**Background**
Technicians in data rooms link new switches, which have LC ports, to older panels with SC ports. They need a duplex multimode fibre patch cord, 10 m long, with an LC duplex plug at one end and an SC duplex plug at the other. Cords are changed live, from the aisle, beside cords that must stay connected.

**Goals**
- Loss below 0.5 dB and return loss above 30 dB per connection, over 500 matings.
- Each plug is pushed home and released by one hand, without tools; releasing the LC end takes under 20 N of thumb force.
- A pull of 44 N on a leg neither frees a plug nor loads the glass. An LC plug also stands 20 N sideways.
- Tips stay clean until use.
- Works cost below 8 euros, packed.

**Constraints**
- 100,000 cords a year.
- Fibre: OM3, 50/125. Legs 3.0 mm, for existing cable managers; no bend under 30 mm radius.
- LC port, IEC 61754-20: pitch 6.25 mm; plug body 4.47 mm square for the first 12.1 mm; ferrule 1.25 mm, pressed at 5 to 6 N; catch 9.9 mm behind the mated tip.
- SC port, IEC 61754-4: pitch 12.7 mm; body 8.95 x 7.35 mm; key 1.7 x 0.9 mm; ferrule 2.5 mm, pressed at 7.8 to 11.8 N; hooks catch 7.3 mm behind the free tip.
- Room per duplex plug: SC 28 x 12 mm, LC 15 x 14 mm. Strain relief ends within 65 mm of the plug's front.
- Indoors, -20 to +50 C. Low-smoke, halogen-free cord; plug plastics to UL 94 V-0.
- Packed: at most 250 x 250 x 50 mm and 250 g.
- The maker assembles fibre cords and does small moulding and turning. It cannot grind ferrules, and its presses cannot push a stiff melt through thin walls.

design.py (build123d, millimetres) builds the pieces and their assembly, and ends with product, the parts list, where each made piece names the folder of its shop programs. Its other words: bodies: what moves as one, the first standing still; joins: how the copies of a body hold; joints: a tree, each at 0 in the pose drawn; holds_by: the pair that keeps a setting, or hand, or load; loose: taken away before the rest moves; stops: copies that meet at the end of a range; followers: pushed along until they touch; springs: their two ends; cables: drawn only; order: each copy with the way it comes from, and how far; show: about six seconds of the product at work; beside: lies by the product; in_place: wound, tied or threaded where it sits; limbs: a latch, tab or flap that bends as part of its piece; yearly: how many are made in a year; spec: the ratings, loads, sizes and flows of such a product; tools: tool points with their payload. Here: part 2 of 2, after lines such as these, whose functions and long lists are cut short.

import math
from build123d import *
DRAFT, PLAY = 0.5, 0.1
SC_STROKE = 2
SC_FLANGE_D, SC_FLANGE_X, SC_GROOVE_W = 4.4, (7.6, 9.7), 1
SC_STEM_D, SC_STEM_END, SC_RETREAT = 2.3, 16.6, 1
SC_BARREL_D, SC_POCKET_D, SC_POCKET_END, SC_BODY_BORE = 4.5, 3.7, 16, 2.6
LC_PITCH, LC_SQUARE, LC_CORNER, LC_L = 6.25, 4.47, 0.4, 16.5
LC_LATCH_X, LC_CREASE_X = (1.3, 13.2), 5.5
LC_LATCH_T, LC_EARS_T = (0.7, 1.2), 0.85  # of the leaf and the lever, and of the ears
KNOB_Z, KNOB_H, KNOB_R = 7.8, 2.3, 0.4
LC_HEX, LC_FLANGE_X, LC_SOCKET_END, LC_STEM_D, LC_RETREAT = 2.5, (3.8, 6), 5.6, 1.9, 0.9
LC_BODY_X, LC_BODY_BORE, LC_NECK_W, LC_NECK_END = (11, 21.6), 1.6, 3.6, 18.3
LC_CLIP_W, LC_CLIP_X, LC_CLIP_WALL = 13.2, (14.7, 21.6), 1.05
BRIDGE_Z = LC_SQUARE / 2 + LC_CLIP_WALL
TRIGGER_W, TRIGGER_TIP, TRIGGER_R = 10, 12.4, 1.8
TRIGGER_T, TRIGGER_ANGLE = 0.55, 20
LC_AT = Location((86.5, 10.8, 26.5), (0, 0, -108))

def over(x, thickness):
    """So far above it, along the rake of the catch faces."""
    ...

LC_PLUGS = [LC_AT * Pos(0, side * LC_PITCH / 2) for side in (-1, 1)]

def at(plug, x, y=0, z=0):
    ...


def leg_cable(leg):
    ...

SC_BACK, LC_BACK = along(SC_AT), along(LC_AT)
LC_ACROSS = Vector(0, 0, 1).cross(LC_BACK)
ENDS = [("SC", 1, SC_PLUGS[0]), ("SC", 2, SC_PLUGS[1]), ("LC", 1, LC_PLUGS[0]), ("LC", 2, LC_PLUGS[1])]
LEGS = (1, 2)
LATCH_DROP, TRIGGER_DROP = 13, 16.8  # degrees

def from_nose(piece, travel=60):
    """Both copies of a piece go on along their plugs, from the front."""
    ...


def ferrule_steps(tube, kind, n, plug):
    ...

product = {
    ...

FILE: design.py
    "limbs": [  # they bend along their length, and the trigger then travels 2.7 to free the ears
        *[{"name": f"LC latch {n}", "of": f"LC housing-{n}", "box": [[LC_LATCH_X[0] + PLAY, -3, LC_SQUARE / 2 + PLAY], [LC_L, 3, KNOB_Z + 1]],
           "at": at(LC_PLUGS[n - 1], LC_LATCH_X[0], 0, over(LC_LATCH_X[0], LC_LATCH_T[0] / 2)[1]), "axis": LC_ACROSS, "range": [0, LATCH_DROP]} for n in LEGS],
        {"name": "trigger", "of": "LC clip-1", "box": [[TRIGGER_TIP - 1, -6, BRIDGE_Z + 0.3], [LC_CLIP_X[1] + 0.1, 6, KNOB_Z + 3]],
         "at": at(LC_AT, LC_CLIP_X[1] - TRIGGER_T / 2, 0, BRIDGE_Z + 0.3), "axis": -LC_ACROSS, "range": [0, TRIGGER_DROP]},
    ],
    "followers": [{"joint": f"LC latch {n}", "between": [f"LC latch {n}", "trigger"], "toward": -1} for n in LEGS],

    "stops": [
        {"joint": "SC release", "at": 0, "between": ["SC housing-1", "SC frame-1"]},
        {"joint": "SC release", "at": SC_STROKE, "between": ["SC housing-1", "SC frame-1"]},
        *[{"joint": f"{kind} retreat {n}", "at": 0, "between": [f"{kind} holder-{n}", f"SC frame-{n}" if kind == "SC" else f"LC housing-{n}"]} for kind, n, _ in ENDS],
        *[{"joint": f"{kind} retreat {n}", "at": SC_RETREAT if kind == "SC" else LC_RETREAT, "between": [f"{kind} holder-{n}", f"{kind} rear body-{n}"]} for kind, n, _ in ENDS],
    ],
    "springs": [{"copy": f"{kind} spring-{n}", "from": [f"{kind} ferrule {n}", at(plug, SC_FLANGE_X[1] if kind == "SC" else LC_FLANGE_X[1])],
                 "to": ["cord", at(plug, SC_POCKET_END if kind == "SC" else LC_BODY_X[0])]} for kind, n, plug in ENDS],
    "cables": [leg_cable(0), leg_cable(1)],
    "order": [  # boots and sleeves wait further back on the cable, and are pushed home once the plugs are closed
        {"put": [f"{kind} {part} end-{n}" for kind, n, _ in ENDS for part in ("cable", "fibre")]},
        {"put": ["Marker-1", "Marker-2", "Marker-3", "Marker-4"], "in_place": "threaded"},
        *map(from_nose, ["SC boot", "LC boot", "SC crimp sleeve", "LC crimp sleeve", "Eyelet", "SC rear body"]),
        {"put": ["Eyelet-3", "Eyelet-4"], "from": -LC_BACK, "travel": 60},  # the LC end's
        *[step for n in LEGS for step in (  # the rear body is moulded round its post
            {"group": f"LC rear body {n}", "steps": [{"put": [f"LC post-{n}"]}, {"put": [f"LC rear body-{n}"], "from": -LC_BACK, "travel": 10}]},
            {"put": [f"@LC rear body {n}"], "from": -LC_BACK, "travel": 35})],
        *map(from_nose, ["SC spring", "LC spring"]),
        *[step for k, end in enumerate(ENDS) for step in ferrule_steps(k + 1, *end)],
        *map(from_nose, ["SC frame", "LC housing", "SC housing"]),
        {"put": ["SC clip half-2"], "from": [0, 0, -1], "travel": 10},
        {"put": ["SC clip half-1"], "from": [0, 0, 1], "travel": 12},
        {"put": ["LC clip-1"], "from": [0, 0, 1], "travel": 12},
        *map(from_nose, ["SC cap", "LC cap"]),
        {"put": ["SC tie-1", "LC tie-1"], "in_place": "tied"},
        {"put": ["Test label-1"], "from": [0, 0, 1], "travel": 40},
    ],
    "beside": ["Test label-1"],
    "show": [
        {"move": {f"{kind} uncap {n}": 12 for kind, n, _ in ENDS}, "seconds": 1.2},
        {"move": {f"{kind} retreat {n}": 0.8 for kind, n, _ in ENDS}, "seconds": 0.8},
        {"move": {"trigger": TRIGGER_DROP, "SC release": SC_STROKE}, "seconds": 1},
        {"move": {f"{kind} retreat {n}": 0 for kind, n, _ in ENDS}, "seconds": 0.8},
        {"move": {"trigger": 0, "SC release": 0}, "seconds": 1},
        {"move": {f"{kind} uncap {n}": 0 for kind, n, _ in ENDS}, "seconds": 1.2},
    ],
    "spec": {
        "mates": [["LC housing-1", "LC duplex plug"], ["SC housing-1", "SC duplex plug"]],
        "swap": {"pull": LC_BACK, "grip": "LC clip-1", "release": "trigger", "tools": False},  # the LC end; the SC end is pulled by its clip
        "loads": [*[{"on": f"{kind} cable end-1", "newtons": 44, "way": back} for kind, back in (("SC", SC_BACK), ("LC", LC_BACK))],
                  {"on": "LC crimp sleeve-2", "newtons": 20, "way": [0, 0, -1]}],  # the cord pulled straight, and at right angles
    },
}
